A builder of delivery robots for hospitals needs a driven wheel with its brushless motor and position sensor inside the hub. Two such wheels carry and steer each robot, and staff push stalled robots aside by hand. The robots cross mopped floors and dusty basements. Worn tyres are changed in the builder's own workshop, on the bench with hand tools.

The wheel hangs from one side on an existing bracket. The bracket has eight equally spaced places on a 25 mm circle, six for M5 screws and two opposite ones for 4 mm dowels. The cable leaves through its 14 mm centre hole. The existing driver runs on 48 V and gives 9.4 A continuously and 33.6 A at peak (phase amplitude). It trips at 100 °C in the winding, and reads position over RS-485 on a 5 V supply.

The maker is a small motor builder with two fitters for assembly and €150,000 for tooling.

| Need | Target or limit |
|---|---|
| Yearly volume | 3,000 wheels |
| Price without driver | €180 |
| Rolling diameter | 171 ± 1.5 mm, set by the chassis |
| Width from bracket face to outer side | 75 mm at most |
| Mass | 3.5 kg at most |
| Continuous torque | 6 N m at 120 rpm |
| Peak torque | 21.5 N m |
| Load on the tread | 800 N, with 560 N sideways in a skid |
| Wheel position | within 0.1° |
| Room temperature | 5 to 40 °C |
| Protection | IP54 |
| Supply off | turns by hand |

# The design

**What the floor and the bracket ask**

At a tread radius of 85.5 mm, 6 N m is a push of 70 N and 21.5 N m is 251 N. At 120 rpm the continuous point is 75 W. The worst load is a skid: 560 N at the tread tips the wheel with 560 × 0.0855 = 48 N m while it carries 800 N. The tread's middle lies 36.3 mm from the bracket, so the bracket face sees up to 800 × 0.0363 + 48 = 77 N m.

**Turning without gears**

1. *No reducer.* A small geared motor would be lighter. An economical planetary stage has about 0.17° of play, though, which already exceeds the 0.1° allowed, and it drags when the robot is pushed. The motor drives the wheel directly.

2. *The magnets turn outside the winding.* The core is 102 mm across and 30 mm long. Peak torque then asks for 21.5 / (2π × 0.051² × 0.030) = 44 kPa of shear in the air gap, and continuous torque for 12 kPa. An inner rotor in the same 57 mm radius, with equal slot depth and yoke, would have its gap at 36 mm and give half the torque.

3. *27 teeth and 30 poles.* The pull between teeth and magnets repeats 270 times a turn, against 180 with 36 teeth, so the wheel turns more evenly by hand. Each tooth has 16 turns of three 0.6 mm strands. I estimate 6.6 N m warm at 9.4 A. Fourteen turns would give 5.8 N m, too little.

4. *A 0.5 mm gap under 2.45 mm magnets.* A 1 mm gap would cost about 14% of the flux (2.45/3.45 against 2.45/2.95). The magnets are N45SH. At 70 °C they keep at least 1.32 × 0.94 = 1.24 T, about what N38SH has cold, and the peak is about 21.7 N m. N38SH would give 20.8 N m warm, 3% too little. Behind the magnets, a 3 mm mild steel ring carries half a pole, cold: 5.25 mm × 1.06 T / 3 mm = 1.86 T. A 2 mm ring would need 2.8 T, more than steel carries.

**Hanging a wheel from one side**

5. *Bearings at both ends of the hub.* They stand 47 mm apart with the tread between them. The skid loads each with 48 / 0.047 = 1,020 N. With its share of the 800 N, the small bearing sees up to 1,450 N and the large one up to 1,385 N, in opposite skids. Their static ratings are about 2.8 and 3.2 kN. Two bearings 12 mm apart near the bracket would see 4 kN from the skid alone.

6. *The large bearing passes over the bracket end.* That end of the shaft is 35 mm across, so the cover and its 35 × 47 × 7 bearing lift off while the stator stays in the cup. The closed side has a 15 × 32 × 9 bearing.

7. *A stainless 303 shaft.* It stands wet floors and turns easily. Its weakest place is the 22 mm seat of the carrier, at the keyway: 1,450 N × 25 mm = 36 N m over about 900 mm³ is 40 MPa, against a yield of 190 MPa. Tipped along the dowel line, the worst M5 screws take 77 / (4 × 0.0088) = 2.2 kN. Each dowel takes 21.5 / 0.025 = 860 N.

8. *A preload that absorbs tolerances.* A wave washer presses the bearings with 480 N/mm × 0.25 mm = 120 N. A shim, picked from 1.2 to 2 mm, takes up the lengths of each wheel. A greater side load toward the bracket moves the wheel 0.05 mm before it bears solid.

**Keeping the wheel light and the tyre changeable**

9. *Aluminium cup and cover.* Together they weigh about 0.7 kg. Steel at the same walls would add 1.3 kg and break the mass limit. The cup and the stator's carrier are die-cast in A380, since milling them from solid would not suit €180. The cover is forged 6061-T6, because its jacking threads have only 2.3 mm of metal.

10. *A solid rubber tyre, clamped.* An air tyre punctures and changes its rolling diameter. Rubber bonded to the rim could not be changed in the workshop. This tyre stretches onto the cup and is squeezed between two lips. Twelve ribs in flutes carry the torque, at about 29 N each. Thirty-six through-cells lighten and soften it.

**Knowing the angle inside a magnetic, dusty hub**

11. *An inductive encoder on two circuit boards.* Bought hollow-shaft encoders take too much of the price, and magnetic sensors would read the motor's own field. A board on the stator faces copper sectors on the cup across 1 mm. Tracks of 16 and 15 periods together give the absolute angle. The board sits inside the core's bore, so it adds little width.

**Heat, water and wires**

12. *Heat loosens the aluminium seats.* Copper loss at 9.4 A is 1.5 × 9.4² × 0.24 = 32 W cold and 42 W at 100 °C. The large bearing is 0.02 mm tight and loses that after 37 K. Retaining compound holds both outer rings and the magnet ring when hot.

13. *Three ways in, three seals.* An O-ring closes the cover's spigot, a lip seal the shaft, and potting on a rubber bung the cable. The potting also takes a pull on the cable. Nothing electric turns, so no wire twists.

**Making**

- Shaft: turned and milled from bar, both journals ground in one holding.
- Core: sixty 0.5 mm sheets, stamped and bonded. At 30 Hz thinner sheet would save little.
- End insulators: moulded in glass-filled PBT; one tool serves both ends and spares the tooling budget.
- Cup and carrier: die-cast, then turned where they locate.
- Cover: forged, with spigot and bearing seat turned in one chucking.
- Tyre: pressed in a mould with four tread segments.
- Magnet ring: turned from tube and zinc plated.
- Encoder board and target: etched FR4 laminate.
- Bought: bearings, magnets, seals, keys, plugs and winding wire.

**Assembly and service**

1. Bond the core, fit insulators and slot liners, and wind the coils in place. Two fitters have about 1.1 hours a wheel, so winding is done by machine.
2. Bond the keyed carrier to the shaft and the core to the carrier, then push in the round key.
3. Thread the cable, join and tie the phase wires, plug in the encoder board and screw it on. Pot the cable.
4. Warm the cup to 100 °C, which opens the ring's seat by 0.2 mm. Fit ring and small bearing. Bond magnets and encoder target.
5. Pick the shim, and grease it and the wave washer onto the shaft. Lower the stator in a pillar fixture, because the magnets pull hard. The fixture holds the cup by the tyre's seat, so the tyre follows.
6. Fit the cover with its bearing and seals, and tighten six M3 screws. Calibrate the encoder.

To change a tyre, take the wheel off the bracket, remove six screws and jack the cover off with three M4 × 0.5 screws.

**Check against the brief**

| Target | Verdict |
|---|---|
| 3,000 a year | to be tested: moulds, dies and castings suit it, but assembly time is unproven |
| €180, €150,000 tooling | not costed; served by die-castings, the board encoder and the shared insulator tool, but parts, labour and tools must be priced before release |
| Diameter | not shown yet: 171 mm as moulded becomes about 171.7 mm on its seat, which leaves 0.8 mm for the moulding tolerance; that must be settled with the moulder, or the mould cut smaller; squash under 800 N to be tested |
| Width | met: 66.3 mm |
| Mass | met: 3.15 kg, estimated |
| 6 N m at 120 rpm | to be tested at 25 °C, where the winding should settle near 89 °C; missed at 40 °C, where it would reach 104 °C and the driver would trip |
| 21.5 N m peak | to be tested: about 21.7 N m with magnets at 70 °C, a margin of only 1%, which the longer core asked for below would widen |
| 800 N and 560 N | met by shaft and bearings; tyre, cup, cover and cover screws to be tested |
| 0.1° | to be tested after calibration |
| 5 to 40 °C | missed for continuous torque at 40 °C, as above |
| IP54 | to be tested |
| Turns by hand | to be tested: no gears or brake hold it, but seals and magnets drag, and the driver must leave the phases open |
| Bracket, driver | met: hole pattern, RS-485 and 5 V; the 12 × 5.2 mm plug, 13.1 mm from corner to corner, passes the 14 mm hole |
| Tyre change | to be tested: the wheel must leave the robot, the magnets can pull the core sideways while the cover is off, and the jacking screws press on at most 0.3 mm of metal round the M3 threads. The jacks must move to solid rim between the screws, and a sleeve must centre the shaft; neither is in the model yet |

Other trade-offs are dearer magnets, the 0.05 mm side movement, hot seats that rely on compound, and only 1.8 mm between the bracket face and the turning cover.

The miss at 40 °C remains. With N38SH magnets 6 N m would heat the winding by 70 K. N45SH needs less current for it, and the rise is about 70 × (6.3 / 6.6)² = 64 K. Before release it must fall under 60 K, which asks for a longer core, magnets and ring than the 30 mm in the model that follows. The length has to be worked out and tested, within the 8.7 mm of width and 0.35 kg still free.

design.py (build123d, millimetres) builds the pieces and their assembly, and ends with product, the parts list, where each made piece names the folder of its shop programs. Its other words: bodies: what moves as one, the first standing still; joins: how the copies of a body hold; joints: a tree, each at 0 in the pose drawn; flexible: thin and springy; cables: drawn only; order: each copy with the way it comes from, and how far; show: about six seconds of the product at work; stands: false if it is held, hung or bolted down; mounted: what a wall, door or bench holds; part_of: the larger machine; in_place: wound, tied or threaded where it sits; yearly: how many are made in a year; spec: the ratings, loads, sizes and flows of such a product; drives: what moves each axis; tolerances: datums, sizes and fits that matter, by piece. Part 1 of 2:

FILE: design.py
"""Direct-drive servo hub wheel, 171 mm: 27 slots, 30 poles, 6 N m rated and 21.5 N m peak."""

from math import asin, copysign, cos, degrees, radians, sin, tan

from build123d import *

# The wheel lies on its closed side. _R is a radius, _D a diameter, _Z a height above that side.

WIDTH = 66.3
FLANGE_TURN = 58  # the stator's dowel line, from x
COVER_TURN = 30
BREAK, LEAD = 0.3, 0.5  # a broken edge, a lead-in

# Tyre
TYRE_R, TYRE_W, TYRE_Z = 85.5, 44, 30
CROWN, CROWN_ARC, SHOULDER = 48, 17, 17  # the crown's radius and half angle, and the shoulder's radius
CELLS, CELL_R, CELL_LONG, CELL_WIDE, CELL_TURN = 36, 73, 6, 5, 2.5
CELL_DRAFT = 0.5  # the cells pass right through
GROOVES, GROOVE_TURN = 48, -1.5
GROOVE_ROWS = [(0, 0, 2.4, 1.3), (-0.5, 4, 2.4, 1.3), (-0.7, 8, 2.4, 1.3), (-0.3, 12, 2.4, 1.3), (0.9, 16, 2.5, 1.3),
               (2.5, 19.3, 2.6, 1.2), (4.3, 22, 2.7, 0.8), (5.7, 23.7, 2.7, 0.6)]  # along and across the tread, width, depth
FLANK = 22  # the grooves' walls lean so that four mould segments can leave
SIPES, SIPE_LONG, SIPE_W, SIPE_DEPTH = [(-0.5, 7), (0.6, 14)], 7.4, 1.3, 0.9
SLOT_AT, SLOT_LONG, SLOT_W, SLOT_DEPTH, SLOT_TURN = (-2.8, 18.4), 10, 2, 1.3, 68  # from the slot's closed end
STRETCH, SQUEEZE = 0.5, 0.25  # of the bead, on its seat and under each lip
SPLINES, SPLINE_TURN, SPLINE_R, SPLINE_W, SPLINE_LONG = 12, 15, 61.6, 6, 30  # ribs in the bead that carry the torque
SIDE_LOW, SIDE_HIGH = TYRE_Z - TYRE_W / 2, TYRE_Z + TYRE_W / 2

# Cover and cup
RIM_R, CONE_R, FLAT_R, COVER_Z, BLEND = 68, 64.2, 38, 64.5, 3
SCREWS, SCREW_R, SCREW_D, SCREW_CLEAR, COUNTERBORE_D, SCREW_Z = 6, 60.5, 3, 3.6, 6, 49.8  # ISO 273 coarse: the spigot centres the cover
OPENING_R = 17.8
LIP_T, SEAT_R = 4.5, 63.5  # the two lips that clamp the tyre's bead, and its seat
LIP_Z, RIM_Z = SIDE_LOW + LIP_T, SIDE_HIGH - LIP_T
SCREW_LONG, SCREW_TAP, SCREW_DRILL = 10, 9, 11
JACKS, JACK_D, JACK_PITCH = 3, 4, 0.5  # every second screw hole of the cover is tapped M4 fine, to jack it off; the core clears the M3 screw by 0.5
SPIGOT_R, SPIGOT_IN_R, SPIGOT_Z, SPIGOT_PLAY = 57.5, 53, 42.8, 0.04
ORING_BORE, ORING_CORD, ORING_Z, GLAND_W, GLAND_DEPTH = 112, 1.5, 45.3, 2, 1.2
RAMP_LONG, RAMP_ANGLE = 1.4, 20  # the O-ring's lead-in opens to 116, over a ring of 115.8 at most
COVER_WALL, BOSS_R, BOSS_Z, FORGE_DRAFT = 5, 28.5, 48.5, 7
CUP_WALL, CUP_BOSS_R, LEDGE_R, CAST_DRAFT, CAST_FILLET = 4, 21, 53, 2, 1
RIBS, RIB_T, RIB_R, RIB_FILLET = 6, 3, 28, 0.8
FLUTE_Z, FLUTE_R, FLUTE_W, FLUTE_DRAFT = 14.5, 62, 5, 1  # the grooves for the bead's ribs, at their lower end

# Bearings and seals: bore, outside, width
BIG, BIG_Z, BIG_LAND = (35, 47, 7), 52, 39  # 6807-2RS C3
SMALL, SMALL_Z, SMALL_LAND = (15, 32, 9), 4, 20.4  # 6002-2RS C3
SEAL, SEAL_FIT, LIP_FIT = (35, 42, 4), 0.2, 0.4  # the lip faces outward
SNAP_RING, SNAP_GROOVE_W = (43.6, 48.2, 1.5), 1.6  # SB47
# The bearings locate the wheel between them: the large one against the shaft's collar, the small one against its shoulder, over wave washer and shim.
WAVE, WAVE_PRELOAD, WAVES = (15.3, 20, 0.5), 0.25, 3  # 480 N/mm: 120 N as fitted; 145 N and 1150 MPa when flat
END_FLOAT = 0.05  # all that a side load over the preload moves the wheel before it bears solid
SHIM = (15.1, 21, 1.5)  # DIN 988; graded from 1.2 to 2 in steps of 0.05, and picked to suit each wheel's measured stack
BIG_FIT, SMALL_FIT = 0.02, 0.025  # within 0.008, inside N7: the C3 play bears no more; retaining compound holds the rings in the hot seats
JOURNAL_PLAY = 0.014  # g6
ABUTMENT_R, FUNNEL_R = 14, 17  # under the small bearing's outer ring, and its lead-in, which clears the board's screws
WAVE_Z, WAVE_ROOM = SMALL_Z + SMALL[2], WAVE[2] + END_FLOAT
SEAL_Z = BIG_Z + BIG[2]
SEAL_TOP = SEAL_Z + SEAL[2] + BREAK

# Shaft; the flange has 6 x M5 and 2 x 4 H7 (ISO 2338 dowels) on PCD 25
FLANGE_HOLES, FLANGE_PCD, BOLT_D, DOWEL_D = 8, 25, 5, 4
BOLT_TAP, BOLT_DRILL, DOWEL_DEPTH, DOWEL_DRILL = 8, 11, 8, 9
MOUTH_D, MOUTH_FLAT, MOUTH_CORNER, POTTING_SUNK = 14.5, 5.5, 2.5, 1
MOUTH_DEPTH, BORE_D, BORE_Z = 10, 8.5, 37.5
BUNG_D, BUNG_LONG, BUNG_SEAT_D, BUNG_Z = 10.6, 5, 10, 50  # the bung stands on a ledge, seals round the jacket and is the potting's floor
COLLAR_D, COLLAR_Z, NECK_D, HUB_D, HUB_PLAY, PILOT_D = 38, 49.5, 28, 22, 0.05, 20
RELIEF_W, RELIEF_DEPTH, TIP_Z = 1, 0.3, 4.5  # the shim spans the relief
WIRE_SLOT_W, WIRE_SLOT_LONG, WIRE_SLOT_Z = 8, 12, 42
KEY_W, KEY_LONG, KEY_Z, KEY_SUNK, KEY_PROUD = 6, 14, 27.5, 3.5, 2.8  # DIN 6885 A
SHOULDER_Z = WAVE_Z + WAVE_ROOM + SHIM[2]
MOUTH_Z = WIDTH - MOUTH_DEPTH

# Motor
TEETH, POLES = 27, 30
CORE_R, CORE_BORE_R, CORE_Z, SHEET, SHEETS = 51, 30, LIP_Z, 0.5, 60
TOOTH_W, SLOT_FLOOR, SLOT_TOP, TIP_ROOT, SLOT_MOUTH, SLOT_CORNER = 5, 36.5, 48.8, 49.8, 2.2, 0.5
AIR_GAP, MAGNET_T, MAGNET_ARC, BOND = 0.5, 2.45, 11.4, 0.05
RING_T, RING_FIT = 3, 0.1  # a plain seat, pressed in 0.1 tight; retaining compound keeps the ring from turning in the hot cup
PEGS, PEG_R, PEG_D, PEG_LONG, PEG_PLAY = 3, 33.8, 2, 2, 0.15
INSULATOR_T, INSULATOR_IN_R, INSULATOR_R = 1.5, 32.2, 50.6
FENCE_AT, FENCE_T, FENCE_W, FENCE_H, LINER_T = 49.6, 1, 4.6, 2.5, 0.2
COIL_FROM, COIL_TO, COIL_ROWS, COIL_GAP, COIL_RIDGE = 36.9, 48.3, 8, 0.1, 0.35
PIN_D, PIN_LONG, PIN_TURN, PIN_PLAY = 4, 16, 40, 0.1  # the round key between core and carrier
STACK = SHEET * SHEETS
CORE_TOP = CORE_Z + STACK
RING_IN_R = CORE_R + AIR_GAP + MAGNET_T + BOND
RING_R = RING_IN_R + RING_T
TOOTH_PITCH = 360 / TEETH
COIL_ROW = (COIL_TO - COIL_FROM) / COIL_ROWS

# Carrier
CARRIER_Z, WEB_Z, WEB_T, HUB_R, CARRIER_IN_R = 21.5, 31, 4, 16, 26.5
STOP_R, STOP_T, CORE_PLAY = 31.4, 1.5, 0.04  # the lip that the core stops on
SPOKES, WINDOW_IN_R, WINDOW_R, WINDOW_ARC, WINDOW_CORNER = 4, 17.6, 25, 46, 2
JOINT_R, JOINT_D, JOINT_LONG, TIE_W, TIE_T, TIE_HOLE = 21.2, 4, 10, 2.5, 1, 3
POSTS, POST_R, POST_D, POST_TURN = 3, 14, 5, 60
POST_SCREW, POST_SCREW_LONG, POST_TAP, POST_DRILL = 2, 6, 5.5, 7
WEB_TOP = WEB_Z + WEB_T
SPOKE_TURN = 180 / SPOKES

# Encoder
TARGET_Z, TARGET_T, TARGET_IN_R, TARGET_R, TARGET_PILOT_H = 14.8, 1, 18, 28.5, 0.7
ENCODER_GAP, BOARD_T, BOARD_R, BOARD_HOLE, BOARD_PLAY = 1, 1.6, 29.2, 2.2, 0.1
TRACKS = [(16, 24.9, 1.6), (15, 20.6, 1.6)]  # periods, middle radius and half width
SOCKET_R, SOCKET_H, SOCKET_FLOOR, PLUG_H, SIGNAL_PITCH = 21.3, 4.2, 0.9, 5.7, 1.25  # JST GH
LATCH_X, LATCH_T, LATCH_W, LATCH_Z, LATCH_LONG, LATCH_BARB = 1.9, 0.4, 2, 2.6, 0.9, 0.35  # the plug's own latch
BOARD_Z = TARGET_Z + TARGET_T + ENCODER_GAP
BOARD_TOP = BOARD_Z + BOARD_T
BOARD_TURN = -360 / POSTS  # the sockets lie a third of a turn from the windows that their leads come through
NTC_TOOTH, NTC_ROW, STAR_TOOTH, STAR_ROW = 17, 4, 14, 4  # the thermistor's and the star joint's place on the end turns

# Cable and plugs; the phase plug is an Amass MR30
CABLE_D, SLEEVE_D, PHASE_D, SIGNAL_D = 5.5, 6.2, 2, 0.8  # the shrink sleeve is lined with glue, and seals the jacket's outer end
LEAD_D, SLEEVED_D, NTC_WIRE_D = 1.4, 2, 0.6  # the winding's wire, bare and in its sleeve
PLUG_W, PLUG_T, PLUG_LONG, SHELL_LONG, PHASE_PITCH = 12, 5.2, 8.5, 7, 3.5
PLUG_AT, PLUG_TURN, SIGNAL_PLUG_AT, SIGNAL_PLUG_TURN = (-28, 114), 214, (-25, 99), 232

ON_FLOOR = (Align.CENTER, Align.CENTER, Align.MIN)


def slope(angle):
    return tan(radians(angle))


def polar(r, angle):
    return r * cos(radians(angle)), r * sin(radians(angle))


def outline(corners, plane=Plane.XZ):
    """A sketch through (u, v) corners; a third number rounds that corner."""
    with BuildSketch(plane) as sketch:
        with BuildLine():
            Polyline([c[:2] for c in corners], close=True)
        make_face()
        for u, v, radius in (c for c in corners if len(c) == 3):
            fillet(sketch.vertices().sort_by_distance((u, v, 0))[0], radius)
    return sketch.sketch


def ring(inner, outer, low, high, edge=0):
    """The section of a ring, its outer edges chamfered."""
    side = [(outer - edge, low), (outer, low + edge), (outer, high - edge), (outer - edge, high)] if edge else [(outer, low), (outer, high)]
    return outline([(inner, low), *side, (inner, high)])


def drilled(d, depth, point=140):
    """The section of a blind hole that ends in the drill's point, from z = 0 down."""
    return outline([(0, 0), (d / 2, 0), (d / 2, -depth), (0, -depth - d / 2 / slope(point / 2))])


def tapped(d, pitch, thread, depth, point=140):
    """The section of a blind tapped hole with a chamfered mouth, from z = 0 down."""
    core, mouth = (d - pitch) / 2, d / 2 + 0.2
    return outline([(0, 0), (mouth, 0), (d / 2, -0.2), (d / 2, -thread), (core, -thread), (core, -depth), (0, -depth - core / slope(point / 2))])


def hole(section):
    with BuildPart() as tool:
        revolve(section, Axis.Z)
    return tool.part


# ---------------------------------------------------------------- the turning wheel

def on_tread(along, across):
    """The plane that touches the tread at that place: x runs with the tread, and z points out of the rubber."""
    crown_h, edge = CROWN * sin(radians(CROWN_ARC)), radians(CROWN_ARC)
    if abs(across) <= crown_h:
        lean = asin(abs(across) / CROWN)
        r = TYRE_R - CROWN * (1 - cos(lean))
    else:
        lean = asin(sin(edge) + (abs(across) - crown_h) / SHOULDER)
        r = TYRE_R - CROWN * (1 - cos(edge)) - SHOULDER * (cos(edge) - cos(lean))
    turn = degrees(along / r)
    return Plane((*polar(r, turn), across), x_dir=(*polar(1, turn + 90), 0), z_dir=(*polar(cos(lean), turn), copysign(sin(lean), across)))


def tyre_section():
    half, bead, bore = TYRE_W / 2, TYRE_W / 2 - LIP_T + SQUEEZE, SEAT_R - STRETCH
    crown_h = CROWN * sin(radians(CROWN_ARC))
    crown_r, sidewall_r = on_tread(0, crown_h).origin.X, on_tread(0, half).origin.X
    with BuildSketch(Plane.XZ) as section:
        with BuildLine():
            crown = ThreePointArc((crown_r, -crown_h), (TYRE_R, 0), (crown_r, crown_h))
            TangentArc(crown @ 1, (sidewall_r, half), tangent=crown % 1)
            TangentArc(crown @ 0, (sidewall_r, -half), tangent=-(crown % 0))
            side = [(sidewall_r, half), (RIM_R, half), (RIM_R, bead), (bore + 1, bead), (bore, bead - 1)]
            Polyline(side + [(r, -z) for r, z in reversed(side)])
        make_face()
    return section.sketch


def tread_grooves():
    """One pitch of the tread: an S-shaped groove, four sipes and two shoulder slots."""
    flank, over = slope(FLANK), 0.3
    with BuildPart() as sipe:
        with BuildSketch():
            Rectangle(SIPE_LONG + 2 * over * flank, SIPE_W + 2 * over * flank)
        extrude(amount=SIPE_DEPTH + over, taper=FLANK)
    with BuildPart() as slot:
        for deep in (-over, SLOT_DEPTH / 2, SLOT_DEPTH):
            with BuildSketch(Plane.XY.offset(over + deep)):
                with Locations((SLOT_LONG / 2, 0)):
                    SlotCenterToCenter(SLOT_LONG, SLOT_W - 2 * deep * flank)
        loft()
    with BuildPart() as grooves:
        for along, across, wide, deep in [(-a, -h, *rest) for a, h, *rest in GROOVE_ROWS[:0:-1]] + GROOVE_ROWS:
            face = on_tread(along, across)
            top, floor = wide / 2 + over * flank, wide / 2 - deep * flank
            with BuildSketch(Plane(face.origin, x_dir=face.x_dir, z_dir=-face.y_dir)):
                Polygon((-floor, -deep), (floor, -deep), (top, over), (-top, over), align=None)
        loft()
        for side in (1, -1):
            with Locations([on_tread(side * along, side * across).offset(over) for along, across in SIPES]):
                add(sipe.part, rotation=(180, 0, 0))
            with Locations(on_tread(side * SLOT_AT[0], side * SLOT_AT[1]).offset(over) * Rot(0, 0, SLOT_TURN + 90 - side * 90)):
                add(slot.part, rotation=(180, 0, 0))
    return grooves.part


def make_tyre():
    grooves = tread_grooves()
    waist = TYRE_W / 2 * slope(CELL_DRAFT)
    with BuildPart() as cell:
        for z, less in ((-TYRE_W / 2 - 1, 0), (0, waist), (TYRE_W / 2 + 1, 0)):
            with BuildSketch(Plane.XY.offset(z)):
                Ellipse(CELL_WIDE / 2 - less, CELL_LONG / 2 - less)
        loft(ruled=True)
    with BuildPart() as spline:
        end = SPLINE_LONG / 2
        extrude(outline([(SPLINE_R, 1 - end), (SPLINE_R + 1, -end), (SEAT_R, -end), (SEAT_R, end), (SPLINE_R + 1, end), (SPLINE_R, end - 1)]), SPLINE_W / 2, both=True)
    with BuildPart() as tyre:
        revolve(tyre_section(), Axis.Z)
        with PolarLocations(0, SPLINES, SPLINE_TURN):
            add(spline.part)
        with PolarLocations(CELL_R, CELLS, CELL_TURN):
            add(cell.part, mode=Mode.SUBTRACT)
        with PolarLocations(0, GROOVES, GROOVE_TURN):
            add(grooves, mode=Mode.SUBTRACT)
    return tyre.part


COVER_OUTSIDE = [(OPENING_R + BREAK, COVER_Z), (FLAT_R, COVER_Z, BLEND), (CONE_R, SIDE_HIGH, BLEND), (RIM_R - BREAK, SIDE_HIGH),
                 (RIM_R, SIDE_HIGH - BREAK), (RIM_R, RIM_Z + LEAD), (RIM_R - LEAD, RIM_Z)]
_spigot, _seat = SPIGOT_R - SPIGOT_PLAY, (BIG[1] - BIG_FIT) / 2
COVER_SPIGOT = [(_spigot, RIM_Z), (_spigot, ORING_Z + GLAND_W / 2), (SPIGOT_R - GLAND_DEPTH, ORING_Z + GLAND_W / 2),
                (SPIGOT_R - GLAND_DEPTH, ORING_Z - GLAND_W / 2), (_spigot, ORING_Z - GLAND_W / 2), (_spigot, SPIGOT_Z + BREAK), (_spigot - BREAK, SPIGOT_Z)]
_ceiling, _eaves = COVER_Z - COVER_WALL, SIDE_HIGH + 0.5
COVER_HOLLOW = [(SPIGOT_IN_R, SPIGOT_Z), (SPIGOT_IN_R - (_eaves - SPIGOT_Z) * slope(FORGE_DRAFT), _eaves, BLEND), (FLAT_R - 1, _ceiling, BLEND),
                (BOSS_R + (_ceiling - BOSS_Z) * slope(FORGE_DRAFT), _ceiling, BLEND), (BOSS_R, BOSS_Z)]
COVER_BORE = [(_seat + BREAK, BOSS_Z), (_seat, BOSS_Z + 2 * BREAK), (_seat, BIG_Z - SNAP_GROOVE_W), (SNAP_RING[1] / 2, BIG_Z - SNAP_GROOVE_W),
              (SNAP_RING[1] / 2, BIG_Z), (_seat, BIG_Z), (_seat, SEAL_Z), (SEAL[1] / 2 + BREAK, SEAL_Z), (SEAL[1] / 2, SEAL_Z + 2 * BREAK),
              (SEAL[1] / 2, SEAL_TOP), (OPENING_R, SEAL_TOP), (OPENING_R, COVER_Z - BREAK)]


def make_cover():
    with BuildPart() as cover:
        revolve(outline(COVER_OUTSIDE + COVER_SPIGOT + COVER_HOLLOW + COVER_BORE), Axis.Z)
        with Locations((0, 0, SCREW_Z)), PolarLocations(SCREW_R, SCREWS):
            Cylinder(COUNTERBORE_D / 2, COVER_Z - SCREW_Z, align=ON_FLOOR, mode=Mode.SUBTRACT)
            Hole(SCREW_CLEAR / 2)
        with PolarLocations(SCREW_R, JACKS):
            Hole(JACK_D / 2)
    return cover.part


CUP_OUTSIDE = [(0, 0), (FLAT_R, 0, BLEND), (CONE_R, SIDE_LOW, BLEND), (RIM_R - BREAK, SIDE_LOW), (RIM_R, SIDE_LOW + BREAK), (RIM_R, LIP_Z - BREAK)]
CUP_SEAT = [(RIM_R - BREAK, LIP_Z), (SEAT_R, LIP_Z), (SEAT_R, RIM_Z - 2 * LEAD), (SEAT_R - LEAD, RIM_Z)]
CUP_BORE = [(SPIGOT_R + RAMP_LONG * slope(RAMP_ANGLE), RIM_Z), (SPIGOT_R, RIM_Z - RAMP_LONG), (SPIGOT_R, CORE_TOP + BREAK), (RING_R, CORE_TOP - LEAD), (RING_R, CORE_Z)]
CUP_HOLLOW = [(LEDGE_R, CORE_Z), (LEDGE_R - LIP_T * slope(CAST_DRAFT * 2), SIDE_LOW, BLEND), (FLAT_R - LEAD, CUP_WALL, BLEND),
              (CUP_BOSS_R + (TARGET_Z - CUP_WALL) * slope(CAST_DRAFT), CUP_WALL, CAST_FILLET), (CUP_BOSS_R, TARGET_Z)]
_seat = (SMALL[1] - SMALL_FIT) / 2
CUP_PILOT = [(TARGET_IN_R, TARGET_Z), (TARGET_IN_R, TARGET_Z + TARGET_PILOT_H - BREAK), (TARGET_IN_R - BREAK, TARGET_Z + TARGET_PILOT_H)]
CUP_BEARING = [(FUNNEL_R, TARGET_Z + TARGET_PILOT_H), (_seat, SMALL_Z + SMALL[2]), (_seat, SMALL_Z), (ABUTMENT_R, SMALL_Z)]
CUP_FLOOR = [(ABUTMENT_R - 1, CUP_WALL - LEAD), (0, CUP_WALL - LEAD)]


def ribbed(corners, top=TARGET_Z):
    """The cup's turned shape with its cast features: ribs that stiffen the bearing boss and carry the encoder's target, and flutes that drive the tyre."""
    root = CUP_WALL - 1
    grown = 2 * (TARGET_Z - root) * slope(CAST_DRAFT)
    with BuildPart() as body:
        revolve(outline(corners), Axis.Z)
        with BuildSketch(Plane.XY.offset(root)):
            with PolarLocations((CUP_BOSS_R - RIB_T + RIB_R) / 2, RIBS):
                SlotOverall(RIB_R - CUP_BOSS_R + RIB_T + grown, RIB_T + grown)
        extrude(amount=top - root, taper=CAST_DRAFT)
        fillet([edge for edge in body.edges(Select.NEW) if (edge @ 0.5).Z < top - 1], RIB_FILLET)
        with BuildSketch(Plane.XY.offset(FLUTE_Z)):
            with PolarLocations(FLUTE_R + FLUTE_W / 2, SPLINES, SPLINE_TURN):
                RectangleRounded(FLUTE_W, FLUTE_W, RIB_FILLET)
        extrude(amount=SIDE_HIGH - FLUTE_Z, taper=-FLUTE_DRAFT, mode=Mode.SUBTRACT)
    return body.part


def make_cup():
    body = ribbed(CUP_OUTSIDE + CUP_SEAT + CUP_BORE + CUP_HOLLOW + CUP_PILOT + CUP_BEARING + CUP_FLOOR)
    thread = hole(tapped(SCREW_D, 0.5, SCREW_TAP, SCREW_DRILL))
    with BuildPart() as cup:
        add(body)
        with Locations((0, 0, RIM_Z)), PolarLocations(SCREW_R, SCREWS):
            add(thread, mode=Mode.SUBTRACT)
    return cup.part


_outer = RING_R + RING_FIT / 2
RING_OUTSIDE = [(_outer - LEAD, 0), (_outer, 2 * LEAD), (_outer, STACK - BREAK), (_outer - BREAK, STACK)]
RING_INSIDE = [(RING_IN_R + BREAK, STACK), (RING_IN_R, STACK - BREAK), (RING_IN_R, BREAK), (RING_IN_R + BREAK, 0)]


def make_flux_ring():
    with BuildPart() as flux_ring:
        revolve(outline(RING_OUTSIDE + RING_INSIDE), Axis.Z)
    return flux_ring.part


def make_magnet():
    with BuildPart() as magnet:
        revolve(ring(CORE_R + AIR_GAP, RING_IN_R - BOND, 0, STACK), Axis.Z, MAGNET_ARC)
        chamfer(magnet.edges().filter_by(GeomType.CIRCLE).group_by(SortBy.RADIUS)[0], LEAD)
    return magnet.part


def make_encoder_target():
    with BuildPart() as target:
        with BuildSketch():
            Circle(TARGET_R)
            Circle(TARGET_IN_R + BOARD_PLAY, mode=Mode.SUBTRACT)
        extrude(amount=TARGET_T)
    return target.part


# ---------------------------------------------------------------- the standing stator

_tip, _journal, _hub = (SMALL[0] - JOURNAL_PLAY) / 2, (BIG[0] - JOURNAL_PLAY) / 2, (HUB_D - HUB_PLAY) / 2
SHAFT_LOWER = [(_tip - LEAD, TIP_Z), (_tip, TIP_Z + 2 * LEAD), (_tip, SHOULDER_Z), (PILOT_D / 2 - BREAK, SHOULDER_Z), (PILOT_D / 2, SHOULDER_Z + BREAK),
               (PILOT_D / 2, CARRIER_Z - 1), (_hub - LEAD, CARRIER_Z - 1), (_hub, CARRIER_Z), (_hub, WEB_TOP), (NECK_D / 2 - BREAK, WEB_TOP),
               (NECK_D / 2, WEB_TOP + BREAK), (NECK_D / 2, COLLAR_Z, 1), (COLLAR_D / 2 - BREAK, COLLAR_Z), (COLLAR_D / 2, COLLAR_Z + BREAK)]
SHAFT_UPPER = [(COLLAR_D / 2, BIG_Z - BREAK), (COLLAR_D / 2 - BREAK, BIG_Z), (_journal, BIG_Z), (_journal, WIDTH - LEAD), (_journal - BREAK, WIDTH)]
RELIEFS = [(_tip, SHOULDER_Z - RELIEF_W), (_journal, BIG_Z)]  # journal and lower edge of each grinding relief
BUNG_SEAT = [(BUNG_SEAT_D / 2 + BREAK, MOUTH_Z), (BUNG_SEAT_D / 2, MOUTH_Z - 3 * BREAK), (BUNG_SEAT_D / 2, BUNG_Z)]


def mouth_outline(less=0):
    """The cable's opening in the flange: round, with one flat."""
    with BuildSketch() as mouth:
        Circle(MOUTH_D / 2 - less)
        split(bisect_by=Plane.YZ.offset(MOUTH_FLAT - less), keep=Keep.BOTTOM)
        fillet(mouth.vertices().group_by(Axis.X)[-1], MOUTH_CORNER - less)
    return mouth.sketch


FLANGE_ANGLES = [k * 360 / FLANGE_HOLES for k in range(FLANGE_HOLES)]
DOWEL_PLACES = [polar(FLANGE_PCD / 2, a) for a in FLANGE_ANGLES if a % 180 == 0]
BOLT_PLACES = [polar(FLANGE_PCD / 2, a) for a in FLANGE_ANGLES if a % 180]


def make_shaft():
    bore, thread, dowel = hole(drilled(BORE_D, WIDTH - BORE_Z)), hole(tapped(BOLT_D, 0.8, BOLT_TAP, BOLT_DRILL)), hole(drilled(DOWEL_D - 0.2, DOWEL_DRILL))
    with BuildPart() as shaft:
        revolve(outline([(0, TIP_Z), *SHAFT_LOWER, *SHAFT_UPPER, (0, WIDTH)]), Axis.Z)
        for r, z in RELIEFS:
            revolve(ring(r - RELIEF_DEPTH, r, z, z + RELIEF_W), Axis.Z, mode=Mode.SUBTRACT)
        extrude(Pos(0, 0, WIDTH) * mouth_outline(), -MOUTH_DEPTH, mode=Mode.SUBTRACT)
        chamfer(shaft.faces().sort_by(Axis.Z)[-1].inner_wires()[0].edges(), BREAK)
        revolve(outline([(0, MOUTH_Z), *BUNG_SEAT, (0, BUNG_Z)]), Axis.Z, mode=Mode.SUBTRACT)
        with Locations((0, 0, WIDTH)):
            add(bore, mode=Mode.SUBTRACT)
            with Locations(BOLT_PLACES):
                add(thread, mode=Mode.SUBTRACT)
            with Locations(DOWEL_PLACES):
                add(dowel, mode=Mode.SUBTRACT)
                CounterSinkHole(DOWEL_D / 2, DOWEL_D / 2 + 0.2, DOWEL_DEPTH, 90)
        with BuildSketch(Plane.YZ):
            with Locations((0, WIRE_SLOT_Z)):
                SlotOverall(WIRE_SLOT_LONG, WIRE_SLOT_W, rotation=90)
        extrude(amount=NECK_D / 2, mode=Mode.SUBTRACT)
        with BuildSketch(Plane.YZ.offset(HUB_D / 2 - KEY_SUNK)):
            with Locations((0, KEY_Z)):
                SlotOverall(KEY_LONG, KEY_W, rotation=90)
        extrude(amount=KEY_W, mode=Mode.SUBTRACT)
    return shaft.part


_rim, _draft = CORE_BORE_R - CORE_PLAY, slope(CAST_DRAFT)
CARRIER_TOP = CORE_TOP + STOP_T
CARRIER_OUTSIDE = [(_rim - LEAD, CARRIER_Z), (_rim, CARRIER_Z + 2 * LEAD), (_rim, CORE_TOP), (STOP_R, CORE_TOP), (STOP_R, CARRIER_TOP - BREAK), (STOP_R - BREAK, CARRIER_TOP)]
_edge = CARRIER_IN_R + (CARRIER_TOP - LEAD - WEB_TOP) * _draft  # chamfered where the winding's leads pass over it
CARRIER_ABOVE = [(_edge + LEAD, CARRIER_TOP), (_edge, CARRIER_TOP - LEAD), (CARRIER_IN_R, WEB_TOP, CAST_FILLET)]
CARRIER_BORE = [(HUB_D / 2 + LEAD, WEB_TOP), (HUB_D / 2, WEB_TOP - LEAD), (HUB_D / 2, CARRIER_Z + BREAK), (HUB_D / 2 + BREAK, CARRIER_Z)]
CARRIER_BELOW = [(HUB_R - (WEB_Z - CARRIER_Z) * _draft, CARRIER_Z), (HUB_R, WEB_Z, CAST_FILLET), (CARRIER_IN_R, WEB_Z, CAST_FILLET),
                 (CARRIER_IN_R + (WEB_Z - CARRIER_Z) * _draft, CARRIER_Z)]
TIE_R = [JOINT_R + side * (JOINT_D + TIE_T) / 2 for side in (-1, 1)]


def carrier_openings():
    """A window, and the two holes for the tie on the spoke next to it."""
    with BuildPart() as openings:
        with BuildSketch(Plane.XY.offset(WEB_Z - 1)) as sketch:
            Circle(WINDOW_R)
            Circle(WINDOW_IN_R, mode=Mode.SUBTRACT)
            Polygon((0, 0), polar(2 * WINDOW_R, -WINDOW_ARC / 2), polar(2 * WINDOW_R, WINDOW_ARC / 2), align=None, mode=Mode.INTERSECT)
            fillet(sketch.vertices(), WINDOW_CORNER)
        extrude(amount=WEB_T + 2, taper=-CAST_DRAFT)
        with Locations([(*polar(r, SPOKE_TURN), WEB_Z - 1) for r in TIE_R]):
            Cone(TIE_HOLE / 2, TIE_HOLE / 2 + (WEB_T + 2) * slope(CAST_DRAFT), WEB_T + 2, align=ON_FLOOR)
    return openings.part


def carrier_post(low=BOARD_TOP):
    """One of the posts that carry the encoder board; it runs up the hub to the web."""
    with BuildPart() as post:
        with Locations((0, 0, low)):
            Cone(POST_D / 2 + (low - BOARD_TOP) * slope(1), POST_D / 2 + (WEB_Z + 1 - BOARD_TOP) * slope(1), WEB_Z + 1 - low, align=ON_FLOOR)
    return post.part


def make_carrier():
    openings, post, thread = carrier_openings(), carrier_post(), hole(tapped(POST_SCREW, 0.4, POST_TAP, POST_DRILL))
    with BuildPart() as carrier:
        revolve(outline(CARRIER_OUTSIDE + CARRIER_ABOVE + CARRIER_BORE + CARRIER_BELOW), Axis.Z)
        with PolarLocations(POST_R, POSTS, POST_TURN):
            add(post)
        with PolarLocations(0, SPOKES):
            add(openings, mode=Mode.SUBTRACT)
        with Locations((0, 0, BOARD_TOP)), PolarLocations(POST_R, POSTS, POST_TURN):
            add(thread, rotation=(180, 0, 0), mode=Mode.SUBTRACT)
        Box(HUB_D / 2 + KEY_PROUD, KEY_W, WIDTH, align=(Align.MIN, Align.CENTER, Align.MIN), mode=Mode.SUBTRACT)
        with Locations((*polar(CORE_BORE_R, PIN_TURN), CARRIER_Z)):
            Cylinder(PIN_D / 2, PIN_LONG, align=ON_FLOOR, mode=Mode.SUBTRACT)
    return carrier.part


def slot_corners(past=1):
    """A winding slot along +x, with parallel teeth on both sides; it ends `past` outside the core."""
    wall = lambda u: u * slope(TOOTH_PITCH / 2) - TOOTH_W / 2 / cos(radians(TOOTH_PITCH / 2))
    side = [(SLOT_FLOOR, wall(SLOT_FLOOR), SLOT_CORNER), (SLOT_TOP, wall(SLOT_TOP), SLOT_CORNER), (TIP_ROOT, SLOT_MOUTH / 2), (CORE_R + past, SLOT_MOUTH / 2)]
    return side + [(u, -v, *r) for u, v, *r in reversed(side)]


def toothed(inner, outer):
    slot = outline(slot_corners(), Plane.XY)
    with BuildSketch() as disc:
        Circle(outer)
        Circle(inner, mode=Mode.SUBTRACT)
        with PolarLocations(0, TEETH, TOOTH_PITCH / 2):
            add(slot, mode=Mode.SUBTRACT)
    return disc.sketch


def make_lamination():
    with BuildPart() as lamination:
        extrude(toothed(CORE_BORE_R, CORE_R), SHEET, dir=(0, 0, 1))
        with PolarLocations(PEG_R, PEGS):
            Hole((PEG_D + PEG_PLAY) / 2)
        with Locations(polar(CORE_BORE_R, PIN_TURN)):
            Hole((PIN_D + PIN_PLAY) / 2)
    return lamination.part


def make_end_insulator():
    with BuildPart() as insulator:
        extrude(toothed(INSULATOR_IN_R, INSULATOR_R), INSULATOR_T, dir=(0, 0, 1))
        with Locations((0, 0, INSULATOR_T)), PolarLocations(FENCE_AT, TEETH):
            Box(FENCE_T, FENCE_W, FENCE_H, align=ON_FLOOR)
        with Locations((0, 0, -PEG_LONG)), PolarLocations(PEG_R, PEGS):
            Cylinder(PEG_D / 2, PEG_LONG, align=ON_FLOOR)
        chamfer(insulator.edges().group_by(Axis.Z)[0], BREAK)
    return insulator.part


def make_slot_liner():
    with BuildPart() as liner:
        with BuildSketch():
            add(outline(slot_corners(), Plane.XY))
            offset(amount=-LINER_T, kind=Kind.INTERSECTION, mode=Mode.SUBTRACT)
            split(bisect_by=Plane.YZ.offset(TIP_ROOT - LINER_T), keep=Keep.BOTTOM)
        extrude(amount=STACK + 2 * INSULATOR_T, dir=(0, 0, 1))
    return liner.part


def coil_build(x):
    """How far the winding stands off the liner, x from the axis."""
    return x * slope(TOOTH_PITCH / 2) - TOOTH_W / 2 - LINER_T - COIL_GAP


def crown(row):
    """The radius and height of the top of one row of end turns."""
    return COIL_FROM + (row + 0.5) * COIL_ROW, CORE_TOP + INSULATOR_T + coil_build(COIL_FROM + row * COIL_ROW)


def make_coil():
    """Sixteen turns of three 0.6 mm strands, in rows that grow with the slot; about the stack's middle."""
    wide, long = TOOTH_W + 2 * LINER_T, STACK + 2 * INSULATOR_T
    with BuildPart() as coil:
        for k in range(COIL_ROWS):
            build = coil_build(COIL_FROM + k * COIL_ROW)
            with BuildPart(mode=Mode.PRIVATE) as turns:
                with BuildSketch(Plane.YZ.offset(COIL_FROM + k * COIL_ROW)):
                    RectangleRounded(wide + 2 * build, long + 2 * build, build + LINER_T)
                extrude(amount=COIL_ROW)
                chamfer(turns.faces().sort_by(Axis.X)[0].edges() + turns.faces().sort_by(Axis.X)[-1].edges(), COIL_RIDGE)
            add(turns.part)
        with BuildSketch(Plane.YZ):
            RectangleRounded(wide, long, LINER_T)
        extrude(amount=CORE_R, mode=Mode.SUBTRACT)
    return coil.part


def make_encoder_board():
    with BuildPart() as board:
        with BuildSketch():
            Circle(BOARD_R)
            Circle(PILOT_D / 2 + BOARD_PLAY, mode=Mode.SUBTRACT)
            with PolarLocations(POST_R, POSTS, POST_TURN):
                Circle(BOARD_HOLE / 2, mode=Mode.SUBTRACT)
        extrude(amount=BOARD_T)
    return board.part


# ---------------------------------------------------------------- bought parts

def raceway(size, play=0):
    """The section of a bearing's row of balls."""
    with BuildSketch(Plane.XZ) as row:
        with Locations(((size[0] + size[1]) / 4, size[2] / 2)):
            Circle(0.145 * (size[1] - size[0]) + play)
    return row.sketch


def make_inner_ring(size, land):
    with BuildPart() as inner:
        revolve(ring(size[0] / 2, land / 2, 0, size[2]), Axis.Z)
        chamfer(inner.edges().filter_by(GeomType.CIRCLE).group_by(SortBy.RADIUS)[0], BREAK)
        revolve(raceway(size, 0.02), Axis.Z, mode=Mode.SUBTRACT)
    return inner.part


def make_outer_ring(size, land):
    """The outer ring with the row of balls and the two seals."""
    with BuildPart() as outer:
        revolve(ring(size[1] / 2 - 2, size[1] / 2, 0, size[2], BREAK), Axis.Z)
        revolve(ring(land / 2 + 0.05, size[1] / 2 - 2, BREAK, size[2] - BREAK), Axis.Z)
        revolve(raceway(size), Axis.Z)
    return outer.part


def make_lip_seal():
    shaft, bore, high = SEAL[0] / 2, (SEAL[1] + SEAL_FIT) / 2, SEAL[2]
    with BuildPart() as seal:
        revolve(outline([(bore - 1, 0), (bore - BREAK, 0), (bore, LEAD), (bore, high - LEAD), (bore - BREAK, high), (shaft + 1, high), (shaft + 0.6, 2),
                         (shaft - LIP_FIT / 2, 1), (shaft + 0.6, 0.4), (shaft + 1.4, 1), (shaft + 1.7, high - 1), (bore - 1, high - 1)]), Axis.Z)
    return seal.part


def make_o_ring():
    with BuildPart() as o_ring:
        Torus((ORING_BORE + ORING_CORD) / 2, ORING_CORD / 2)
    return o_ring.part


def make_snap_ring():
    with BuildPart() as snap_ring:
        revolve(ring(SNAP_RING[0] / 2, SNAP_RING[1] / 2, 0, SNAP_RING[2]), Axis.Z, 335)
    return snap_ring.part


def make_wave_washer():
    rise, steps = (WAVE_ROOM + WAVE_PRELOAD - WAVE[2]) / 2, range(0, 360, 10)
    inner, outer = (Edge.make_spline([Vector(*polar(d / 2, a), rise * (1 + cos(radians(WAVES * a)))) for a in steps], periodic=True) for d in WAVE[:2])
    with BuildPart() as washer:
        extrude(Face.make_surface_from_curves(inner, outer), WAVE[2], dir=(0, 0, 1))
    return washer.part


def make_shim():
    with BuildPart() as shim:
        revolve(ring(SHIM[0] / 2, SHIM[1] / 2, 0, SHIM[2]), Axis.Z)
    return shim.part


def make_cap_screw(d, long, head, key):
    with BuildPart() as screw:
        revolve(outline([(0, -long), (0.38 * d, -long), (d / 2, 0.12 * d - long), (d / 2, 0), (head / 2, 0), (head / 2, 0.9 * d), (head / 2 - 0.1 * d, d), (0, d)]), Axis.Z)
        with BuildSketch(Plane.XY.offset(d)):
            RegularPolygon(key / 2, 6, major_radius=False)
        extrude(amount=-0.55 * d, mode=Mode.SUBTRACT)
    return screw.part


def make_parallel_key():
    with BuildPart() as key:
        with BuildSketch(Plane.YZ):
            SlotOverall(KEY_LONG, KEY_W, rotation=90)
        extrude(amount=KEY_W)
    return key.part


def make_round_key():
    with BuildPart() as pin:
        revolve(ring(0, PIN_D / 2, 0, PIN_LONG, 0.4), Axis.Z)
    return pin.part


def make_sleeved_joint():
    with BuildPart() as joint:
        Cylinder(JOINT_D / 2, JOINT_LONG, rotation=(90, 0, 0))
        fillet(joint.edges().filter_by(GeomType.CIRCLE), LEAD)
    return joint.part


def make_cable_tie():
    """Round a joint and the spoke under it; about the joint's middle."""
    r, low = JOINT_D / 2, -JOINT_D / 2 - WEB_T
    with BuildPart() as tie:
        for grown, mode in ((TIE_T, Mode.ADD), (0, Mode.SUBTRACT)):
            with BuildSketch(Plane.XZ):
                Circle(r + grown)
                Rectangle(2 * (r + grown), grown - low, align=(Align.CENTER, Align.MAX))
            extrude(amount=TIE_W / 2, both=True, mode=mode)
        with Locations((0, 0, low - TIE_T - 2.5)):
            Box(4.5, 4.5, 3, align=ON_FLOOR)
    return tie.part


def make_thermistor():
    with BuildPart() as thermistor:
        Box(4, 2.5, 1.2, align=ON_FLOOR)
        fillet(thermistor.edges().filter_by(Axis.Z), 0.8)
    return thermistor.part


def make_bung():
    """As it sits on the jacket, before the seat squeezes it."""
    with BuildPart() as bung:
        revolve(ring(CABLE_D / 2, BUNG_D / 2, 0, BUNG_LONG, BREAK), Axis.Z)
    return bung.part


def make_potting():
    """Poured onto the bung; it grips 10 mm of the jacket and bears a pull on the cable."""
    floor = BUNG_Z + BUNG_LONG
    with BuildPart() as potting:
        revolve(outline([(0, MOUTH_Z), *BUNG_SEAT[:2], (BUNG_SEAT_D / 2, floor), (0, floor)]), Axis.Z)
        extrude(Pos(0, 0, MOUTH_Z) * mouth_outline(), MOUTH_DEPTH - POTTING_SUNK)
        with Locations((0, 0, WIDTH)):
            Hole(CABLE_D / 2)
    return potting.part


def gh_outline(poles, play=0):
    """A JST GH plug, seen along its pins, with the latch that keys it."""
    with BuildSketch() as plug:
        Rectangle(2.6 + 2 * play, (poles + 1) * SIGNAL_PITCH + 2 * play)
        Rectangle(LATCH_X + play, LATCH_W + 2 * play, align=(Align.MIN, Align.CENTER))
    return plug.sketch


def make_gh_socket(poles):
    with BuildPart() as socket:
        with Locations((0.2, 0)):
            Box(4.25, (poles + 2.6) * SIGNAL_PITCH, SOCKET_H, align=ON_FLOOR)
        extrude(Pos(0, 0, SOCKET_FLOOR) * gh_outline(poles, 0.02), SOCKET_H, mode=Mode.SUBTRACT)
        with Locations((0, 0, SOCKET_FLOOR + LATCH_Z + 0.05)):
            Box(3, LATCH_W, LATCH_LONG + 0.1, align=(Align.MIN, Align.CENTER, Align.MAX), mode=Mode.SUBTRACT)
    return socket.part


def make_gh_plug(poles):
    with BuildPart() as plug:
        extrude(gh_outline(poles), PLUG_H)
        with GridLocations(0, SIGNAL_PITCH, 1, poles):
            Box(0.9, 0.7, 3, mode=Mode.SUBTRACT)
        with Locations((LATCH_X - LATCH_T, 0, LEAD)):
            Box(LATCH_BARB, LATCH_W + 1, PLUG_H, align=(Align.MAX, Align.CENTER, Align.MIN), mode=Mode.SUBTRACT)
        extrude(outline([(LATCH_X, LATCH_Z - LATCH_LONG), (LATCH_X + LATCH_BARB, LATCH_Z), (LATCH_X, LATCH_Z)]), LATCH_W / 2 - 0.2, both=True)
    return plug.part


def make_phase_plug():
    with BuildPart() as plug:
        with BuildSketch(Plane.YZ) as face:
            Rectangle(PLUG_W, PLUG_T)
            chamfer(face.vertices().group_by(Axis.Y)[-1], 1.4)
            fillet(face.vertices().group_by(Axis.Y)[0], LEAD)
        extrude(amount=PLUG_LONG)
        with Locations(Plane.YZ.offset(PLUG_LONG)), GridLocations(PHASE_PITCH, 0, 3, 1):
            Hole(1, PLUG_LONG - 2)
    return plug.part


def make_plug_shell():
    with BuildPart() as shell:
        Box(SHELL_LONG, PLUG_W, PLUG_T, align=(Align.MAX, Align.CENTER, Align.CENTER))
        fillet(shell.edges().filter_by(Axis.Z).group_by(Axis.X)[0], 1.4)
        with Locations(Plane.YZ), GridLocations(PHASE_PITCH, 0, 3, 1):
            Hole(PHASE_D / 2 + 0.2)
    return shell.part


# ---------------------------------------------------------------- assembly

def turned(angle, z=0, r=0):
    return Rot(0, 0, angle) * Pos(r, 0, z)


def on_stator(angle=0, z=0, r=0):
    return turned(FLANGE_TURN + angle, z, r)


JOINT_Z = WEB_TOP + JOINT_D / 2
SPOKE_ANGLES = [SPOKE_TURN + k * 360 / SPOKES for k in range(SPOKES)]
JOINT_ANGLES = [SPOKE_ANGLES[k] for k in (0, 1, 3)]
NTC_R, NTC_Z = crown(NTC_ROW)
STAR_R, STAR_Z = crown(STAR_ROW)
PHASE_PLUG = Pos(*PLUG_AT, PLUG_T / 2) * Rot(0, 0, PLUG_TURN)
SIGNAL_PLUG = Pos(*SIGNAL_PLUG_AT, 1.3) * Rot(0, 0, SIGNAL_PLUG_TURN) * Rot(0, -90, 0)

if __name__ == "__main__":
    lamination, insulator, liner, coil, magnet = make_lamination(), make_end_insulator(), make_slot_liner(), make_coil(), make_magnet()
    joint, tie, signal_plug = make_sleeved_joint(), make_cable_tie(), make_gh_plug(4)
    cover_screw, board_screw = make_cap_screw(SCREW_D, SCREW_LONG, 5.5, 2.5), make_cap_screw(POST_SCREW, POST_SCREW_LONG, 3.8, 1.5)
    assembly = Compound(children=[
        on_stator() * make_shaft(),  # Shaft-1
        on_stator(0, KEY_Z, HUB_D / 2 - KEY_SUNK) * make_parallel_key(),  # Parallel key-1
        on_stator() * make_carrier(),  # Carrier-1
        on_stator(PIN_TURN, CARRIER_Z, CORE_BORE_R) * make_round_key(),  # Round key-1
        *[on_stator(0, CORE_Z + k * SHEET) * lamination for k in range(SHEETS)],  # Lamination
        on_stator(0, CORE_Z) * Rot(180, 0, 0) * insulator,  # End insulator-1
        on_stator(0, CORE_TOP) * insulator,  # End insulator-2
        *[on_stator((k + 0.5) * TOOTH_PITCH, CORE_Z - INSULATOR_T) * liner for k in range(TEETH)],  # Slot liner
        *[on_stator(k * TOOTH_PITCH, CORE_Z + STACK / 2) * coil for k in range(TEETH)],  # Coil
        on_stator(NTC_TOOTH * TOOTH_PITCH, NTC_Z, NTC_R - 1.3) * make_thermistor(),  # Thermistor-1
        *[on_stator(a, JOINT_Z, JOINT_R) * joint for a in JOINT_ANGLES],  # Sleeved joint
        on_stator(STAR_TOOTH * TOOTH_PITCH, STAR_Z + JOINT_D / 2, STAR_R) * joint,  # Sleeved joint-4
        *[on_stator(a, JOINT_Z, JOINT_R) * tie for a in JOINT_ANGLES],  # Cable tie
        on_stator(BOARD_TURN, BOARD_Z) * make_encoder_board(),  # Encoder board-1
        *[on_stator(POST_TURN + k * 360 / POSTS, BOARD_Z, POST_R) * Rot(180, 0, 0) * board_screw for k in range(POSTS)],  # Board screw
        on_stator(BOARD_TURN, BOARD_TOP, SOCKET_R) * make_gh_socket(4),  # Signal socket-1

        on_stator(BOARD_TURN + 180, BOARD_TOP, SOCKET_R) * make_gh_socket(2),  # Thermistor socket-1
        on_stator(BOARD_TURN, BOARD_TOP + SOCKET_FLOOR, SOCKET_R) * signal_plug,  # Signal plug-1
        on_stator(BOARD_TURN + 180, BOARD_TOP + SOCKET_FLOOR, SOCKET_R) * make_gh_plug(2),  # Thermistor plug-1
        on_stator(0, BUNG_Z) * make_bung(),  # Cable bung-1
        on_stator() * make_potting(),  # Cable potting-1
        on_stator(0, WAVE_Z + WAVE_ROOM) * make_shim(),  # Shim-1
        on_stator(0, WAVE_Z - WAVE_PRELOAD / 2) * make_wave_washer(),  # Wave washer-1
        Pos(0, 0, SMALL_Z) * make_inner_ring(SMALL, SMALL_LAND),  # Small bearing inner ring-1
        Pos(0, 0, BIG_Z) * make_inner_ring(BIG, BIG_LAND),  # Large bearing inner ring-1
        PHASE_PLUG * make_phase_plug(),  # Phase plug-1
        PHASE_PLUG * make_plug_shell(),  # Phase plug shell-1
        SIGNAL_PLUG * signal_plug,  # Signal plug-2
        turned(COVER_TURN) * make_cup(),  # Cup-1
        turned(0, CORE_Z) * make_flux_ring(),  # Flux ring-1
        *[turned(k * 360 / POLES, CORE_Z) * magnet for k in range(POLES)],  # Magnet
        turned(0, TARGET_Z) * make_encoder_target(),  # Encoder target-1
        Pos(0, 0, SMALL_Z) * make_outer_ring(SMALL, SMALL_LAND),  # Small bearing outer ring-1
        turned(0, TYRE_Z) * make_tyre(),  # Tyre-1
        turned(COVER_TURN) * make_cover(),  # Cover-1
        Pos(0, 0, SEAL_TOP) * Rot(180, 0, 0) * make_lip_seal(),  # Lip seal-1
        Pos(0, 0, BIG_Z) * make_outer_ring(BIG, BIG_LAND),  # Large bearing outer ring-1
        Pos(0, 0, BIG_Z - SNAP_RING[2]) * make_snap_ring(),  # Snap ring-1
        Pos(0, 0, ORING_Z) * make_o_ring(),  # O-ring-1
        *[turned(COVER_TURN + k * 360 / SCREWS, SCREW_Z, SCREW_R) * cover_screw for k in range(SCREWS)],  # Cover screw
    ])


# ---------------------------------------------------------------- wiring

def run(d, finish, stops, turn=FLANGE_TURN):
    """A cable on the stator through (point, direction) stops, given about the dowel line."""
    placed = lambda v: [round(c, 2) for c in Vector(v).rotate(Axis.Z, turn)]
    return {"d": d, "finish": finish, "through": [["stator", placed(at), placed(Vector(way).normalized())] for at, way in stops]}


def through(points, first, last):
    """Stops along points, each heading from its neighbour behind to its neighbour ahead."""
    p = [Vector(v) for v in points]
    return list(zip(p, [first, *((c - b).normalized() + (b - a).normalized() for a, b, c in zip(p, p[1:], p[2:])), last]))


def around(r, angle, z, way=1):
    return (*polar(r, angle), z), (*polar(way, angle + 90), 0)


def radial(r, angle, z, way=1):
    return (*polar(r, angle), z), (*polar(way, angle), 0)


def at_joint(spoke, end, way=1):
    """The clockwise (-1) or anticlockwise (1) end of a sleeved joint."""
    at, along = (Vector(v) for v in around(JOINT_R, SPOKE_ANGLES[spoke], JOINT_Z))
    return at + along * (end * JOINT_LONG / 2), along * way


def at_coil(tooth, way, under=False):
    return radial(COIL_FROM, tooth * TOOTH_PITCH, UNDER_Z if under else LEAD_Z, way)


def at_star(way):
    """The end of the star joint that a lead meets going clockwise (-1) or anticlockwise (1)."""
    at, along = (Vector(v) for v in around(STAR_R, STAR_TOOTH * TOOTH_PITCH, STAR_Z + JOINT_D / 2, way))
    return at - along * JOINT_LONG / 2, along


def over_coils(row, first, count, way):
    """A sleeved lead along one row of the end turns, a stop on each tooth: it comes out of the first coil, and goes into the last."""
    r, z = crown(row)
    return [around(r, (first + k * way) * TOOTH_PITCH, z + SLEEVED_D / 2 if 0 < k < count else z, way) for k in range(count + 1)]


def service_loop(window, socket, y):
    """The slack of an encoder lead: down through a window, clockwise along the carrier's wall, and down into its plug. y is the pole's place in the plug."""
    z, high = LOOP_Z - RIBBON * y, WEB_Z + 2
    start, pole = window + degrees(RIBBON * y / SOCKET_R), socket + degrees(y / SOCKET_R)
    return [((*polar(SOCKET_R, start), high), DOWN), around(SOCKET_R, start - degrees((high - z) / SOCKET_R), z, -1), around(LOOP_R, window - 38, z, -1),
            around(LOOP_R, socket + 45, z, -1), around(SOCKET_R, pole + degrees((z - PLUG_TOP) / SOCKET_R), z, -1), ((*polar(SOCKET_R, pole), PLUG_TOP), DOWN)]


UP, DOWN, OUT = (0, 0, 1), (0, 0, -1), (1, 0, 0)
JACKET_Z, LEAD_Z, UNDER_Z, LEAD_R = BUNG_Z - 0.5, CORE_TOP + INSULATOR_T + 1.2, CORE_Z - INSULATOR_T - 0.9, 32.8
LOOP_R, LOOP_Z, RIBBON, NTC_WINDOW = 25, 28.8, 0.7, 195  # RIBBON: the wires' pitch, as a share of the plug's
PLUG_TOP = BOARD_TOP + SOCKET_FLOOR + PLUG_H
SLEEVE_FROM, SLEEVE_TO, SLEEVE_WAY = (17, 139, 3.2), (2, 135, 3.2), (-1, -0.3, 0)
CABLE_WAY = [(0, 0, WIDTH - POTTING_SUNK), (3, 1, 77), (8, 3, 88), (16, 10, 96), (26, 24, 96), (45, 64, 77), (61, 105, 53), (59, 131, 30), (39, 142, 10), SLEEVE_FROM]
PHASES, SIGNALS = ["#d8d060 plastic", "#2e7d4f plastic", "#16407a plastic"], ["red plastic", "black plastic", "white plastic", "brown plastic"]
BRAID = "#f1ecdc plastic"

phase_wires = [
    *[run(PHASE_D, PHASES[k], [((-0.6, 1.05 * way, JACKET_Z), DOWN), ((-0.6, 1.05 * way, 46), DOWN), ((6, 1.05 * way, 39.4), OUT), ((14, 1.05 * way, 39.4), OUT),
                               ((20.2, 7.2 * way, 38), (0, way, -0.25)), at_joint(spoke, -way, way)]) for k, spoke, way in ((0, 0, 1), (1, 3, -1))],
    run(PHASE_D, PHASES[2], [((1.2, 0, JACKET_Z), DOWN), ((1.2, 0, 48), DOWN), ((7.8, 0, 41.4), OUT), ((14, 0, 41.4), OUT), around(JOINT_R + 1, 30, 41.6),
                             around(JOINT_R - 3, 75, 41.2), at_joint(1, -1)])]
signal_wires = [run(SIGNAL_D, finish, [((-2, y * RIBBON, JACKET_Z), DOWN), ((-2, y * RIBBON, 45.8), DOWN), ((6, y * RIBBON, 37.6), OUT), ((SOCKET_R - 4, y * RIBBON, 37.2), OUT),
                                       *service_loop(0, BOARD_TURN, y)])
                for finish, y in zip(SIGNALS, [(1.5 - k) * SIGNAL_PITCH for k in range(4)])]
ntc_wires = [run(NTC_WIRE_D, "white plastic", [radial(NTC_R - 3.3, NTC_TOOTH * TOOTH_PITCH + y * 1.4, NTC_Z + 0.6, -1), radial(30, NTC_TOOTH * TOOTH_PITCH + y * 2, NTC_Z - y, -1),
                                               ((*polar(SOCKET_R, NTC_WINDOW + y * 2), WEB_TOP + 2), DOWN), *service_loop(NTC_WINDOW, BOARD_TURN + 180, y)])
             for y in (-SIGNAL_PITCH / 2, SIGNAL_PITCH / 2)]

# Each phase is three groups of three teeth, nine teeth apart, the middle coil reversed. All that leaves a group runs in glass braid sleeving:
# the start leads pass clear over the carrier's rim; jumpers and star leads lie on the end turns, each phase on a row of its own, and are varnished down with them.
WINDING = [(9, -1, 2, 0, 1), (19, 1, STAR_ROW, 3, -1), (15, -1, 6, 1, 1)]  # first tooth, way round, row; spoke of its joint, and the way from there
coil_leads = [run(SLEEVED_D, BRAID, [at_joint(spoke, way, way), ((*polar(23, SPOKE_ANGLES[spoke] + 33 * way), 41.5), (*polar(1, SPOKE_ANGLES[spoke] + 105 * way), 1.5)),
                                     ((*polar(28, tooth * TOOTH_PITCH - 10 * way), LEAD_Z + 0.7), (*polar(1, tooth * TOOTH_PITCH + 35 * way), 0)), at_coil(tooth, 1)])
              for tooth, _, _, spoke, way in WINDING]
crossings = [run(LEAD_D, "copper", [at_coil(tooth, -1, under=True), around(LEAD_R, (tooth + 0.5) * TOOTH_PITCH, UNDER_Z), at_coil(tooth + 1, 1, under=True)])
             for tooth in range(TEETH) if tooth % 3]
jumpers = [run(SLEEVED_D, BRAID, over_coils(row, first + way * (group + 2), 7, way)) for first, way, row, _, _ in WINDING for group in (0, 9)]
star_leads = [run(SLEEVED_D, BRAID, [*over_coils(row, first + 20 * way, (STAR_TOOTH - first - 20 * way) * way % TEETH - 1, way)[:-1], at_star(way)])
              for first, way, row, _, _ in WINDING]

tails = [run(PHASE_D, finish, [(Vector(SLEEVE_TO) + Vector(0, y, z), SLEEVE_WAY),
                                *[((PHASE_PLUG * Pos(x, pole * PHASE_PITCH, 0)).position, (*polar(1, PLUG_TURN), 0)) for x in (-SHELL_LONG, 0)]], 0)
         for finish, pole, y, z in zip(PHASES, (-1, 0, 1), (0.6, 1, -1), (1.3, -0.8, 0))]
tails += [run(SIGNAL_D, finish, [(Vector(SLEEVE_TO) + Vector(0, -1.6 + 0.6 * k, -1.6), SLEEVE_WAY),
                                 ((SIGNAL_PLUG * Pos(0, (1.5 - k) * SIGNAL_PITCH, PLUG_H)).position, (*polar(1, SIGNAL_PLUG_TURN), 0))], 0) for k, finish in enumerate(SIGNALS)]


def copies(name, count):
    return [f"{name}-{k + 1}" for k in range(count)]


def put(names, way=UP, travel=40):
    return {"put": [names] if isinstance(names, str) else names, "from": list(way), "travel": travel}


LAMINATIONS, LINERS, COILS, MAGNETS = copies("Lamination", SHEETS), copies("Slot liner", TEETH), copies("Coil", TEETH), copies("Magnet", POLES)
JOINTS, TIES = copies("Sleeved joint", len(JOINT_ANGLES)), copies("Cable tie", len(JOINT_ANGLES))
SMALL_NAME, BIG_NAME = "sealed ball bearing 6002-2RS C3 15x32x9", "sealed ball bearing 6807-2RS C3 35x47x7"
PLUG_NAME = "Amass MR30-FB three-pole plug with rear shell, 15 A rms, 30 A rms peak"

product = {
    "name": "Direct-drive servo hub wheel 171 mm",
    "yearly": 3000,
    "part_of": "mobile robot",
    "stands": False,
    "mounted": ["Shaft-1"],
    "pieces": {
        "Shaft": {"folder": "shaft", "material": "stainless steel 303", "finish": "steel"},  # as turned and passivated
        "Carrier": {"folder": "carrier", "material": "aluminium A380", "finish": "aluminium"},
        "Lamination": {"folder": "lamination", "material": "electrical steel M400-50A", "finish": "steel"},
        "End insulator": {"folder": "end_insulator", "material": "PBT-GF30 V0", "finish": "#c9c264 plastic"},
        "Encoder board": {"folder": "encoder_board", "material": "FR4", "finish": "green plastic"},
        "Encoder target": {"folder": "encoder_target", "material": "FR4", "finish": "green plastic"},  # passive copper lobes, read by eddy currents; it has no leads
        "Cup": {"folder": "cup", "material": "aluminium A380", "finish": "#c8cacc paint"},
        "Flux ring": {"folder": "flux_ring", "material": "mild steel S235", "finish": "zinc steel"},
        "Tyre": {"folder": "tyre", "material": "rubber NR", "finish": "black rubber"},  # drawn as moulded; stretched on its seat it grows 0.7 across
        "Cover": {"folder": "cover", "material": "aluminium 6061-T6", "finish": "aluminium"},  # solution treated and aged after forging
        # Only the wire is bought: it is wound on the teeth and varnished, and each coil is drawn as one solid
        "Coil": {"bought": "enamelled copper winding wire 3 x 0.6 mm, class H, 16 turns, motor coil 48 V 9.4 A", "material": "copper", "finish": "copper", "grams": 10},
        "Slot liner": {"bought": "aramid paper slot liner 0.2 mm, creased", "material": "card", "finish": "#eee6cc plastic", "grams": 0.2, "flexible": True},
        "Magnet": {"bought": "NdFeB arc magnet N45SH, nickel plated, 30 x 10.5 x 2.45", "material": "NdFeB", "finish": "nickel", "grams": 5.8},
        "Thermistor": {"bought": "NTC thermistor 10k, epoxy coated, with leads", "finish": "black plastic", "grams": 0.03},
        "Sleeved joint": {"bought": "wire splice 1.5 mm2 35 A in glass braid sleeve 4 x 10", "finish": "white plastic", "grams": 0.6},
        "Cable tie": {"bought": "cable tie 2.5 x 1, heat stabilised PA66", "material": "PA6", "finish": "white plastic", "grams": 0.15},  # PA6 for PA66
        "Signal socket": {"bought": "JST GH socket BM04B-GHS-TBT 50 V 1 A", "finish": "#efe9d8 plastic", "grams": 0.2},
        "Thermistor socket": {"bought": "JST GH socket BM02B-GHS-TBT 50 V 1 A", "finish": "#efe9d8 plastic", "grams": 0.15},
        "Signal plug": {"bought": "JST GH plug GHR-04V-S 50 V 1 A", "finish": "white plastic", "grams": 0.15},
        "Thermistor plug": {"bought": "JST GH plug GHR-02V-S 50 V 1 A", "finish": "white plastic", "grams": 0.1},
        "Phase plug": {"bought": PLUG_NAME, "finish": "#e0ad35 plastic", "grams": 1.5},
        "Phase plug shell": {"bought": PLUG_NAME, "finish": "#3a3c42 plastic", "grams": 0.4},
        "Cable bung": {"bought": "cable sealing grommet 10.6 x 5 for cable 5.5, NBR", "material": "rubber NBR", "finish": "black rubber", "grams": 0.4},
        "Cable potting": {"bought": "two-part polyurethane potting resin, class B", "material": "resin", "finish": "black plastic", "grams": 1.5},
        "Parallel key": {"bought": "parallel key DIN 6885 A 6x6x14", "material": "steel C45", "finish": "steel", "grams": 3.6},
        "Round key": {"bought": "ISO2338 4x16"},
        "Wave washer": {"bought": "wave washer 15.3 x 20 x 0.5, three waves, free height 0.8, for bearing preload", "material": "spring steel", "finish": "blackened steel", "grams": 0.5, "flexible": True},
